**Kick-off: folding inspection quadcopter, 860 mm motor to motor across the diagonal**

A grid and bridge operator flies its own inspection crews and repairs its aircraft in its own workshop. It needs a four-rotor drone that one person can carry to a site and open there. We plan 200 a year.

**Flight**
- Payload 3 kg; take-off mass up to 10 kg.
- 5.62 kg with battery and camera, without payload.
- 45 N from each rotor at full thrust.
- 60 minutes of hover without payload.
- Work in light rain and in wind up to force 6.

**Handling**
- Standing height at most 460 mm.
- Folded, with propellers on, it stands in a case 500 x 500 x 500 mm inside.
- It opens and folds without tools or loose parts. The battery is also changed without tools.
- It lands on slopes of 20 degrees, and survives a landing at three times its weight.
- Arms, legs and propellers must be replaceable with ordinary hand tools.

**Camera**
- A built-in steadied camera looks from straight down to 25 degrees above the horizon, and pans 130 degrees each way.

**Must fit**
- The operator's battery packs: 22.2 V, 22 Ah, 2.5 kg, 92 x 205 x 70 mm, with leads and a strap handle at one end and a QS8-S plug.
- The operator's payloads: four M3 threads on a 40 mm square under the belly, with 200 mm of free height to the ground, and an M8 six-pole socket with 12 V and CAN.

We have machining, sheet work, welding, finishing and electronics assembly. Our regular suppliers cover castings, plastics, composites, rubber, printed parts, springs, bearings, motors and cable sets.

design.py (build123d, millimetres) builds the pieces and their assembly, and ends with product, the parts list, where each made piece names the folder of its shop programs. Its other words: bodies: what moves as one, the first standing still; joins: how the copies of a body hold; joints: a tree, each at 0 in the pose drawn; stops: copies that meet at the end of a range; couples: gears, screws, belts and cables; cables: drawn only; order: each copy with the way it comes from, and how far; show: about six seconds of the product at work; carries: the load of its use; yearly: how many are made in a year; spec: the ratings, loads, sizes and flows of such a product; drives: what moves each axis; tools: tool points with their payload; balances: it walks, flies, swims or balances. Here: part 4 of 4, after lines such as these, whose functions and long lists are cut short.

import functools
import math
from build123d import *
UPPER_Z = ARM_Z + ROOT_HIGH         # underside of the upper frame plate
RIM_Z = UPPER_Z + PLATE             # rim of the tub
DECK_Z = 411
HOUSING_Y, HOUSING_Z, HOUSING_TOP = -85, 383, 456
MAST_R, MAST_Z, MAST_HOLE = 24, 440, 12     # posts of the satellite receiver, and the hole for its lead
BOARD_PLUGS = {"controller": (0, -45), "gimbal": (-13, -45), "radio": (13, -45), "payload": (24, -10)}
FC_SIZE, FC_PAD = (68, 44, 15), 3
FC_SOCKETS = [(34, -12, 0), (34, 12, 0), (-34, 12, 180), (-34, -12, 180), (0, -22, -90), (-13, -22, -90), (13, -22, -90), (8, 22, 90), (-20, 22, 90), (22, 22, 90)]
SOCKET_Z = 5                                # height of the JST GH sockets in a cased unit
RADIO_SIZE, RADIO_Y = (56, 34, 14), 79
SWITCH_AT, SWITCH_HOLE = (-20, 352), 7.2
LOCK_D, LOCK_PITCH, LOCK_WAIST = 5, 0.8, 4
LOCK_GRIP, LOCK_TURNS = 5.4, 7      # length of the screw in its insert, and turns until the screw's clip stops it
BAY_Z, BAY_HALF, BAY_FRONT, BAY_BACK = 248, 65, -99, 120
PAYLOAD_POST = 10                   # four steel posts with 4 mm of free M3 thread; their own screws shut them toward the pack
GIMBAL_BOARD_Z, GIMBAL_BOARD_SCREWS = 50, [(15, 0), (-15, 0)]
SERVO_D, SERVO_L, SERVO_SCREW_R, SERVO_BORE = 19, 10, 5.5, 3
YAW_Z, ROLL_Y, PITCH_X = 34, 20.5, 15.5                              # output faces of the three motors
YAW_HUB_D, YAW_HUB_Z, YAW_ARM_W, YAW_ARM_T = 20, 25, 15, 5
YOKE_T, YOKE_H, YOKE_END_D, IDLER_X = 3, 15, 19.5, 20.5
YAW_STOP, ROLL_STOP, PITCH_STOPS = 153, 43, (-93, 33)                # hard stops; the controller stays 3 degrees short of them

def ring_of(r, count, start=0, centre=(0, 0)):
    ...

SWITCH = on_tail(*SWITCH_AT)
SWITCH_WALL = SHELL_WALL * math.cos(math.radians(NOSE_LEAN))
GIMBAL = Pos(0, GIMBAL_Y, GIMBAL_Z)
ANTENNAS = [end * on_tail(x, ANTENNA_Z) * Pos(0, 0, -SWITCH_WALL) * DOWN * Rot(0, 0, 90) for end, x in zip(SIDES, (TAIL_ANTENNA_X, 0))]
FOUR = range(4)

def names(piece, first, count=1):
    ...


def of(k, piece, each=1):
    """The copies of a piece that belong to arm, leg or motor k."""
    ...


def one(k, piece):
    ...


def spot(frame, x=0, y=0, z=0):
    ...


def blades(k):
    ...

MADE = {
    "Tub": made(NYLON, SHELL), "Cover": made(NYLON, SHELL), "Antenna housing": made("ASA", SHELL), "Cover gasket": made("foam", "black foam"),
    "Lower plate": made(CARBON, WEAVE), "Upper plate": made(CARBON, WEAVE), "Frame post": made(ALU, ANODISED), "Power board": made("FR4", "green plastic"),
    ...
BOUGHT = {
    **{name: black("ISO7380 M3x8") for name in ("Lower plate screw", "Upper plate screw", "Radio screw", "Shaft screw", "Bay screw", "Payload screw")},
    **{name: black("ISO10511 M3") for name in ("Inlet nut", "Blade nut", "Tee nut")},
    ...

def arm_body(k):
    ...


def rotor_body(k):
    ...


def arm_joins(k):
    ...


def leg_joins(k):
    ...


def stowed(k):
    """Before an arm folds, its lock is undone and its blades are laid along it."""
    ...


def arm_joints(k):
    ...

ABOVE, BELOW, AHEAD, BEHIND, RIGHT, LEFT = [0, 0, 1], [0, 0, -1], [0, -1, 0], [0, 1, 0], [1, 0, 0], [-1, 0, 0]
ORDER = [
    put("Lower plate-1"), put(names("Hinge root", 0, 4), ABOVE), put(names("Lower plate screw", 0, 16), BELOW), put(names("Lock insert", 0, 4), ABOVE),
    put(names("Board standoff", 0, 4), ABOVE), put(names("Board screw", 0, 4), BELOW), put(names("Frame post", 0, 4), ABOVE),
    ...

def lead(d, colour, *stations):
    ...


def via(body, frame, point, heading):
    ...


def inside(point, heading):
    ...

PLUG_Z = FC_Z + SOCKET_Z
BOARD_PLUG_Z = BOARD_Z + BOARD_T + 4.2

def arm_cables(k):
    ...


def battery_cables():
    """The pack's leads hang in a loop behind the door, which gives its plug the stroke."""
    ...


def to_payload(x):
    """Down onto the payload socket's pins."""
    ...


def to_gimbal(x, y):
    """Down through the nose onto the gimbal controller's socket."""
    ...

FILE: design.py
def avionics_cables():
    front, back, radio = -FC_SIZE[1] / 2 - 2.5, FC_SIZE[1] / 2 + 2.5, RADIO_Y - RADIO_SIZE[1] / 2 - 2.5
    radio_z, under, loop = RIM_Z + SOCKET_Z, UPPER_Z - 7, DECK_Z - 13
    plugs = {name: inside((*at, BOARD_PLUG_Z), ABOVE) for name, at in BOARD_PLUGS.items()}
    return [
        lead(2.5, "red", plugs["controller"], inside((0, -45, 356), ABOVE), inside((0, front, PLUG_Z), BEHIND)),
        lead(2, "red", plugs["gimbal"], inside((-13, -56, under - 1), AHEAD), inside((-2, -114, 350), AHEAD), *to_gimbal(-2, 0)),
        lead(2, "red", plugs["radio"], inside((13, -34, under), BEHIND), inside((18, 32, under), BEHIND), inside((18, 45, UPPER_Z), (0, 1, 1.2)), inside((18, radio, radio_z), BEHIND)),
        lead(2, "grey", inside((-13, front, PLUG_Z), AHEAD), inside((-6, -60, UPPER_Z), (0.2, -1, -0.5)), inside((2, -114, 352), AHEAD), *to_gimbal(2, 0)),
        lead(2, "blue", inside((-8, radio, radio_z), AHEAD), inside((-12, 44, UPPER_Z), (-0.3, -1, -1.1)), inside((-15, 30, under + 2), AHEAD), inside((-18, -50, under + 2), AHEAD),
             inside((0, -112, 346), AHEAD), *to_gimbal(0, 2)),
        lead(2, "grey", inside((8, back, PLUG_Z), BEHIND), inside((8, radio, radio_z), BEHIND)),
        # the loop over the flight controller lets the cover be lifted off before this plug is pulled
        *[lead(1.6, colour, inside((13 + x, front, PLUG_Z), AHEAD), inside((13 + x, front - 13, (PLUG_Z + loop) / 2), ABOVE), inside((13 + x, front, loop), BEHIND), inside((13 + x, 10, loop), BEHIND),
               inside((0, 23 + x, loop), LEFT), inside((-13 - x, 10, loop), AHEAD), inside((-x, HOUSING_Y + 12, loop), AHEAD), inside((-x, HOUSING_Y, loop + 12), ABOVE), inside((-x, HOUSING_Y, MAST_Z - 5), ABOVE))
          for colour, x in (("red", -2), ("grey", 0), ("black", 2))],
        *[lead(1.2, colour, inside((-20 + x, back, PLUG_Z), BEHIND), inside((-20 + x, 42, UPPER_Z), (0, 1, -1.2)), inside((-19 + x, 60, SWITCH_AT[1]), BEHIND),
               via("frame", SWITCH, (x, 0, -SWITCH_WALL - 15), ABOVE)) for colour, x in (("yellow", 2.25), ("black", -2.25))],
        lead(2, "red", plugs["payload"], inside((35, -10, under + 1), RIGHT), inside((60, -2, under + 1), (1, 1, 0)), inside((72, 24, under), (0.4, 1, 0)), *to_payload(1.2)),
        lead(2, "grey", inside((22, back, PLUG_Z), BEHIND), inside((22, 38, UPPER_Z + 1), (0, 1, -1.5)), inside((34, 46, under + 3), RIGHT), inside((64, 42, under + 2), (1, -0.2, 0)), *to_payload(-1.2)),
        lead(1.4, "black", inside((32, RADIO_Y - 8, radio_z), RIGHT), inside((40, RADIO_Y + 6, radio_z), BEHIND), inside((36, 114, radio_z), (-0.2, 1, 0)), via("frame", ANTENNAS[0], (0, 0, 0.8), BELOW)),
        lead(1.4, "black", inside((-32, RADIO_Y - 8, radio_z), LEFT), inside((-42, RADIO_Y - 24, radio_z + 4), AHEAD), inside((-42, -30, radio_z + 8), AHEAD), inside((-34, -112, radio_z), (0.3, -1, 0)),
             via("frame", ANTENNAS[1], (0, 0, 0.8), BELOW)),
    ]


BUNDLE, LANE = 0.55, 0.6            # loose strands of fine wire or micro-coax, made to twist; they lie side by side

COIL_R, COIL_Z = 10, YAW_Z + SERVO_L + 4.5


def gimbal_cables():
    """Each motor has a bundle for its phases and one for its encoder, and the camera one with its inertial sensor. All but the yaw motor's pass the hollow shafts,
    and lie under the controller in a loose coil, which winds and unwinds with yaw."""
    seat, back, wall, bar = YAW_Z + SERVO_L, ROLL_Y + SERVO_L, PITCH_X + SERVO_L, ROLL_Y - YOKE_T

    def to_roll(lane):
        r = COIL_R + 1.2 * lane
        coil = [("frame", (x, y, COIL_Z), (-y, x, 0)) for x, y in ring_of(r, 4, 90)]
        return [("frame", (r - 2, r - 5, GIMBAL_BOARD_Z), (-1, 1, -0.6)), *coil, ("frame", (lane + 4, 3, COIL_Z), (-1, -0.6, 0)), ("frame", (lane, 0, seat), BELOW),
                ("yaw", (lane, 0, YAW_Z - 3), BELOW), ("yaw", (lane, 4.8, YAW_HUB_Z + 1.2), BEHIND), ("yaw", (lane, back - 8, YAW_HUB_Z + 1.2), BEHIND), ("yaw", (lane, back + 1, YAW_HUB_Z - 7.8), BELOW)]

    def to_pitch(lane, high):
        return [*to_roll(lane), ("yaw", (lane, back + 1.2, 3), BELOW), ("yaw", (lane / 2, back - 1.8, high), AHEAD), ("roll", (0, ROLL_Y + 1, high), AHEAD),
                ("roll", (3, bar + 0.7, high), RIGHT), ("roll", (wall - 7, bar + 0.7, high), RIGHT), ("roll", (wall + 0.7, bar - 7, high), AHEAD)]

    runs = (*[[("frame", (x, -3, GIMBAL_BOARD_Z), BELOW), ("frame", (x, -3, seat), BELOW)] for x in (-LANE, LANE)],
            *[[*to_roll(lane), ("yaw", (lane, back + 0.4, 3.5), BELOW)] for lane in (-LANE, -2 * LANE)],
            *[[*to_pitch(lane, high), ("roll", (wall + 0.4, 3.5, high), AHEAD)] for lane, high in ((LANE, LANE), (2 * LANE, -LANE))],
            [*to_pitch(0, 0), ("roll", (wall + 1, 2.8, 0), AHEAD), ("roll", (wall - 1.8, 0, 0), LEFT), ("camera", (PITCH_X - 0.5, 0, 0), LEFT), ("camera", (9, 3.6, 0), (-1, 0.5, 0))])
    return [lead(BUNDLE, "black", *[via(body, GIMBAL, point, heading) for body, point, heading in run]) for run in runs]


# Rails, all from the 6S pack (22.2 V, 22 Ah) through the QS8-S anti-spark plug (110 A, 180 A peak), which is the main switch and cuts every drive, and 8 AWG leads:
#   22.2 V, 56 A in hover at 10 kg, 140 A for seconds at full thrust: current sensor on the power board, then an XT60 outlet and a 14 AWG pair to each speed controller (40 A)
#   5 V, 2 A, converter on the power board: flight controller, and from it the satellite receiver and the arming switch
#   12 V, 2.4 A, converter on the power board: radio, gimbal controller, and through a 1 A fuse the payload socket
# Rotor motors 1 to 4: the speed controller in their pod, three plugged phase leads, no encoder or brake; its command comes on a signal lead from the flight controller.
# Navigation LEDs: two leads from their speed controller. Gimbal motors, their encoders and the camera: gimbal controller, a bundle to each of the seven.
# Arming switch: two leads to the flight controller, which stops all rotors while it is off. Radio: control lead, video lead from the gimbal, two antenna leads.
# Payload socket: 12 V from the power board, on a plug of four poles that fits only the fused outlet, and a CAN lead from the flight controller.
CABLES = [*battery_cables(), *[cable for k in FOUR for cable in arm_cables(k)], *avionics_cables(), *gimbal_cables()]


def spun(turns):
    return {f"rotor {k + 1}": 360 * turns * (1 if k % 2 else -1) for k in FOUR}


product = {
    "name": "Folding inspection quadcopter, 860 mm",
    "yearly": 200,
    "pieces": {**{name: {"folder": name.lower().replace(" ", "_"), **rest} for name, rest in MADE.items()}, **BOUGHT},
    "bodies": {
        "frame": ["Lower plate-1"],
        **{f"arm {k + 1}": arm_body(k) for k in FOUR},
        **{f"lock {k + 1}": [one(k, "Lock screw"), one(k, "Lock knob"), one(k, "Lock clip")] for k in FOUR},
        **{f"rotor {k + 1}": rotor_body(k) for k in FOUR},
        **{f"blade {k + 1}{tag}": [blade] for k in FOUR for tag, blade in zip("ab", blades(k))},
        "yaw": ["Yaw arm-1", "Gimbal rotor-1", "Gimbal stator-2", *of(0, "Rotor screw", 3), *of(1, "Stator screw", 3)],
        "roll": ["Roll yoke-1", "Gimbal rotor-2", "Gimbal stator-3", "Idler pin-1", "Pitch stop pin-1", "Idler inner ring-1", *of(1, "Rotor screw", 3), *of(2, "Stator screw", 3)],
        "camera": ["Camera shell-1", "Camera cap-1", "Camera module-1", "Camera window-1", "Gimbal rotor-3", "Idler outer ring-1", *names("Camera screw", 0, 2), *of(2, "Rotor screw", 3)],
    },
    "joins": [
        *[join for k in FOUR for join in arm_joins(k)], *[join for k in range(2) for join in leg_joins(k)],
        *[[c, "Flight controller-1", "press"] for c in names("Controller plug", 0, len(FC_SOCKETS))], *[[c, "Radio-1", "press"] for c in names("Radio plug", 0, 3)],
        *[[one(k, "Arm plug"), one(k, "Arm outlet"), "press"] for k in FOUR], ["Battery plug-1", "Battery inlet-1", "press"],
        # every other screw into metal gets thread locker too; gasket, pads, rails, tapes, buffers and antennas are self-adhesive
        *[[pad, host, "glue"] for pad in names("Controller pad", 0, 4) for host in ("Upper plate-1", "Flight controller-1")],
        *[[c, "Tub-1", "glue"] for c in names("Antenna", 0, 2) + names("Battery rail", 2, 2)], *[[c, "Bay floor-1", "glue"] for c in names("Battery rail", 0, 2)],
        ["Battery buffer-1", "Bay front-1", "glue"], ["Battery buffer-2", "Bay door-1", "glue"], ["Cover gasket-1", "Cover-1", "glue"],
        *[[one(i, "Slide tape"), one(i, "Battery rail"), "glue"] for i in FOUR], *[[c, "Tub-1", "glue"] for c in names("Door nut", 0, 2)],
        *[[c, "Bay door-1", "press"] for c in names("Door ferrule", 0, 2)], *[[c, plate, "snap"] for c in names("Damper", 0, 4) for plate in ("Gimbal plate-1", "Lower plate-1")],
        ["Camera window-1", "Camera shell-1", "glue"], ["Camera module-1", "Camera shell-1", "glue"],
        ["Idler outer ring-1", "Camera cap-1", "glue"], ["Idler pin-1", "Roll yoke-1", "glue"], ["Pitch stop pin-1", "Roll yoke-1", "glue"], ["Idler inner ring-1", "Idler pin-1", "press"],
    ],
    "joints": [
        *[joint for k in FOUR for joint in arm_joints(k)],
        {"name": "yaw", "type": "hinge", "on": "frame", "moves": "yaw", "at": spot(GIMBAL, z=YAW_Z + SERVO_L / 2), "axis": [0, 0, 1], "range": [-YAW_STOP, YAW_STOP]},
        {"name": "roll", "type": "hinge", "on": "yaw", "moves": "roll", "at": spot(GIMBAL, y=ROLL_Y + SERVO_L / 2), "axis": [0, 1, 0], "range": [-ROLL_STOP, ROLL_STOP]},
        {"name": "pitch", "type": "hinge", "on": "roll", "moves": "camera", "at": spot(GIMBAL, x=PITCH_X + SERVO_L / 2), "axis": [-1, 0, 0], "range": list(PITCH_STOPS)},
    ],
    # each lock screw turns and slides in its tongue, and its thread runs in the root's insert
    "couples": [{"follows": f"lock {k + 1}.slide", "drive": f"lock {k + 1}.turn", "ratio": LOCK_PITCH / 360, "between": [one(k, "Lock screw"), one(k, "Lock insert")]} for k in FOUR],
    "stops": [
        *[{"joint": f"fold {k + 1}", "at": angle, "between": [one(k, "Arm socket"), one(k, "Hinge root")]} for k in FOUR for angle in (0, 90)],
        *[{"joint": f"lock {k + 1}.slide", "at": LOCK_PITCH * LOCK_TURNS, "between": [one(k, "Lock clip"), one(k, "Lock ring")]} for k in FOUR],
        *[{"joint": "yaw", "at": s * YAW_STOP, "between": ["Yaw arm-1", "Gimbal base-1"]} for s in (1, -1)],
        *[{"joint": "roll", "at": s * ROLL_STOP, "between": ["Roll yoke-1", "Yaw arm-1"]} for s in (1, -1)],
        *[{"joint": "pitch", "at": angle, "between": ["Camera cap-1", "Pitch stop pin-1"]} for angle in PITCH_STOPS],
    ],
    "drives": [
        *[{"joint": f"rotor {k + 1}", "by": [one(k, "Stator"), one(k, "Magnets")], "rated": 0.7, "peak": 1.2, "speed": 30000, "brake": False} for k in FOUR],
        *[{"joint": joint, "by": [one(i, "Gimbal stator"), one(i, "Gimbal rotor")], "rated": 0.01, "peak": 0.02, "speed": 90, "brake": False} for i, joint in enumerate(("yaw", "roll", "pitch"))],
    ],
    # the rotors lift the payload, which hangs on the four posts under the bay's floor: M3 on a 40 mm square
    "tools": [{"on": "Bay floor-1", "at": [0, 0, BAY_Z - PAYLOAD_POST], "payload_kg": 3}],
    "carries": [{"on": ["Bay floor-1"], "newtons": 30}],
    "balances": True,
    "cables": CABLES,
    "order": ORDER,
    "show": [
        {"move": {**spun(3), "yaw": 80, "pitch": -35, "roll": 20}, "seconds": 1.3, "steady": True},
        {"move": {**spun(7), "yaw": -80, "pitch": -85, "roll": -20}, "seconds": 1.7, "steady": True},
        {"move": {**spun(9), "yaw": 0, "pitch": 0, "roll": 0}, "seconds": 1},
        {"move": {joint: angle for k in FOUR for joint, angle in stowed(k).items()}, "seconds": 1},
        {"move": {f"fold {k + 1}": 90 for k in FOUR}, "seconds": 1.4},
    ],
    "spec": {"grams": 5620, "volts": 22.2, "size": [None, None, 460], "loads": [{"on": one(k, "Bell cap"), "newtons": 45, "way": ABOVE} for k in FOUR]},
}
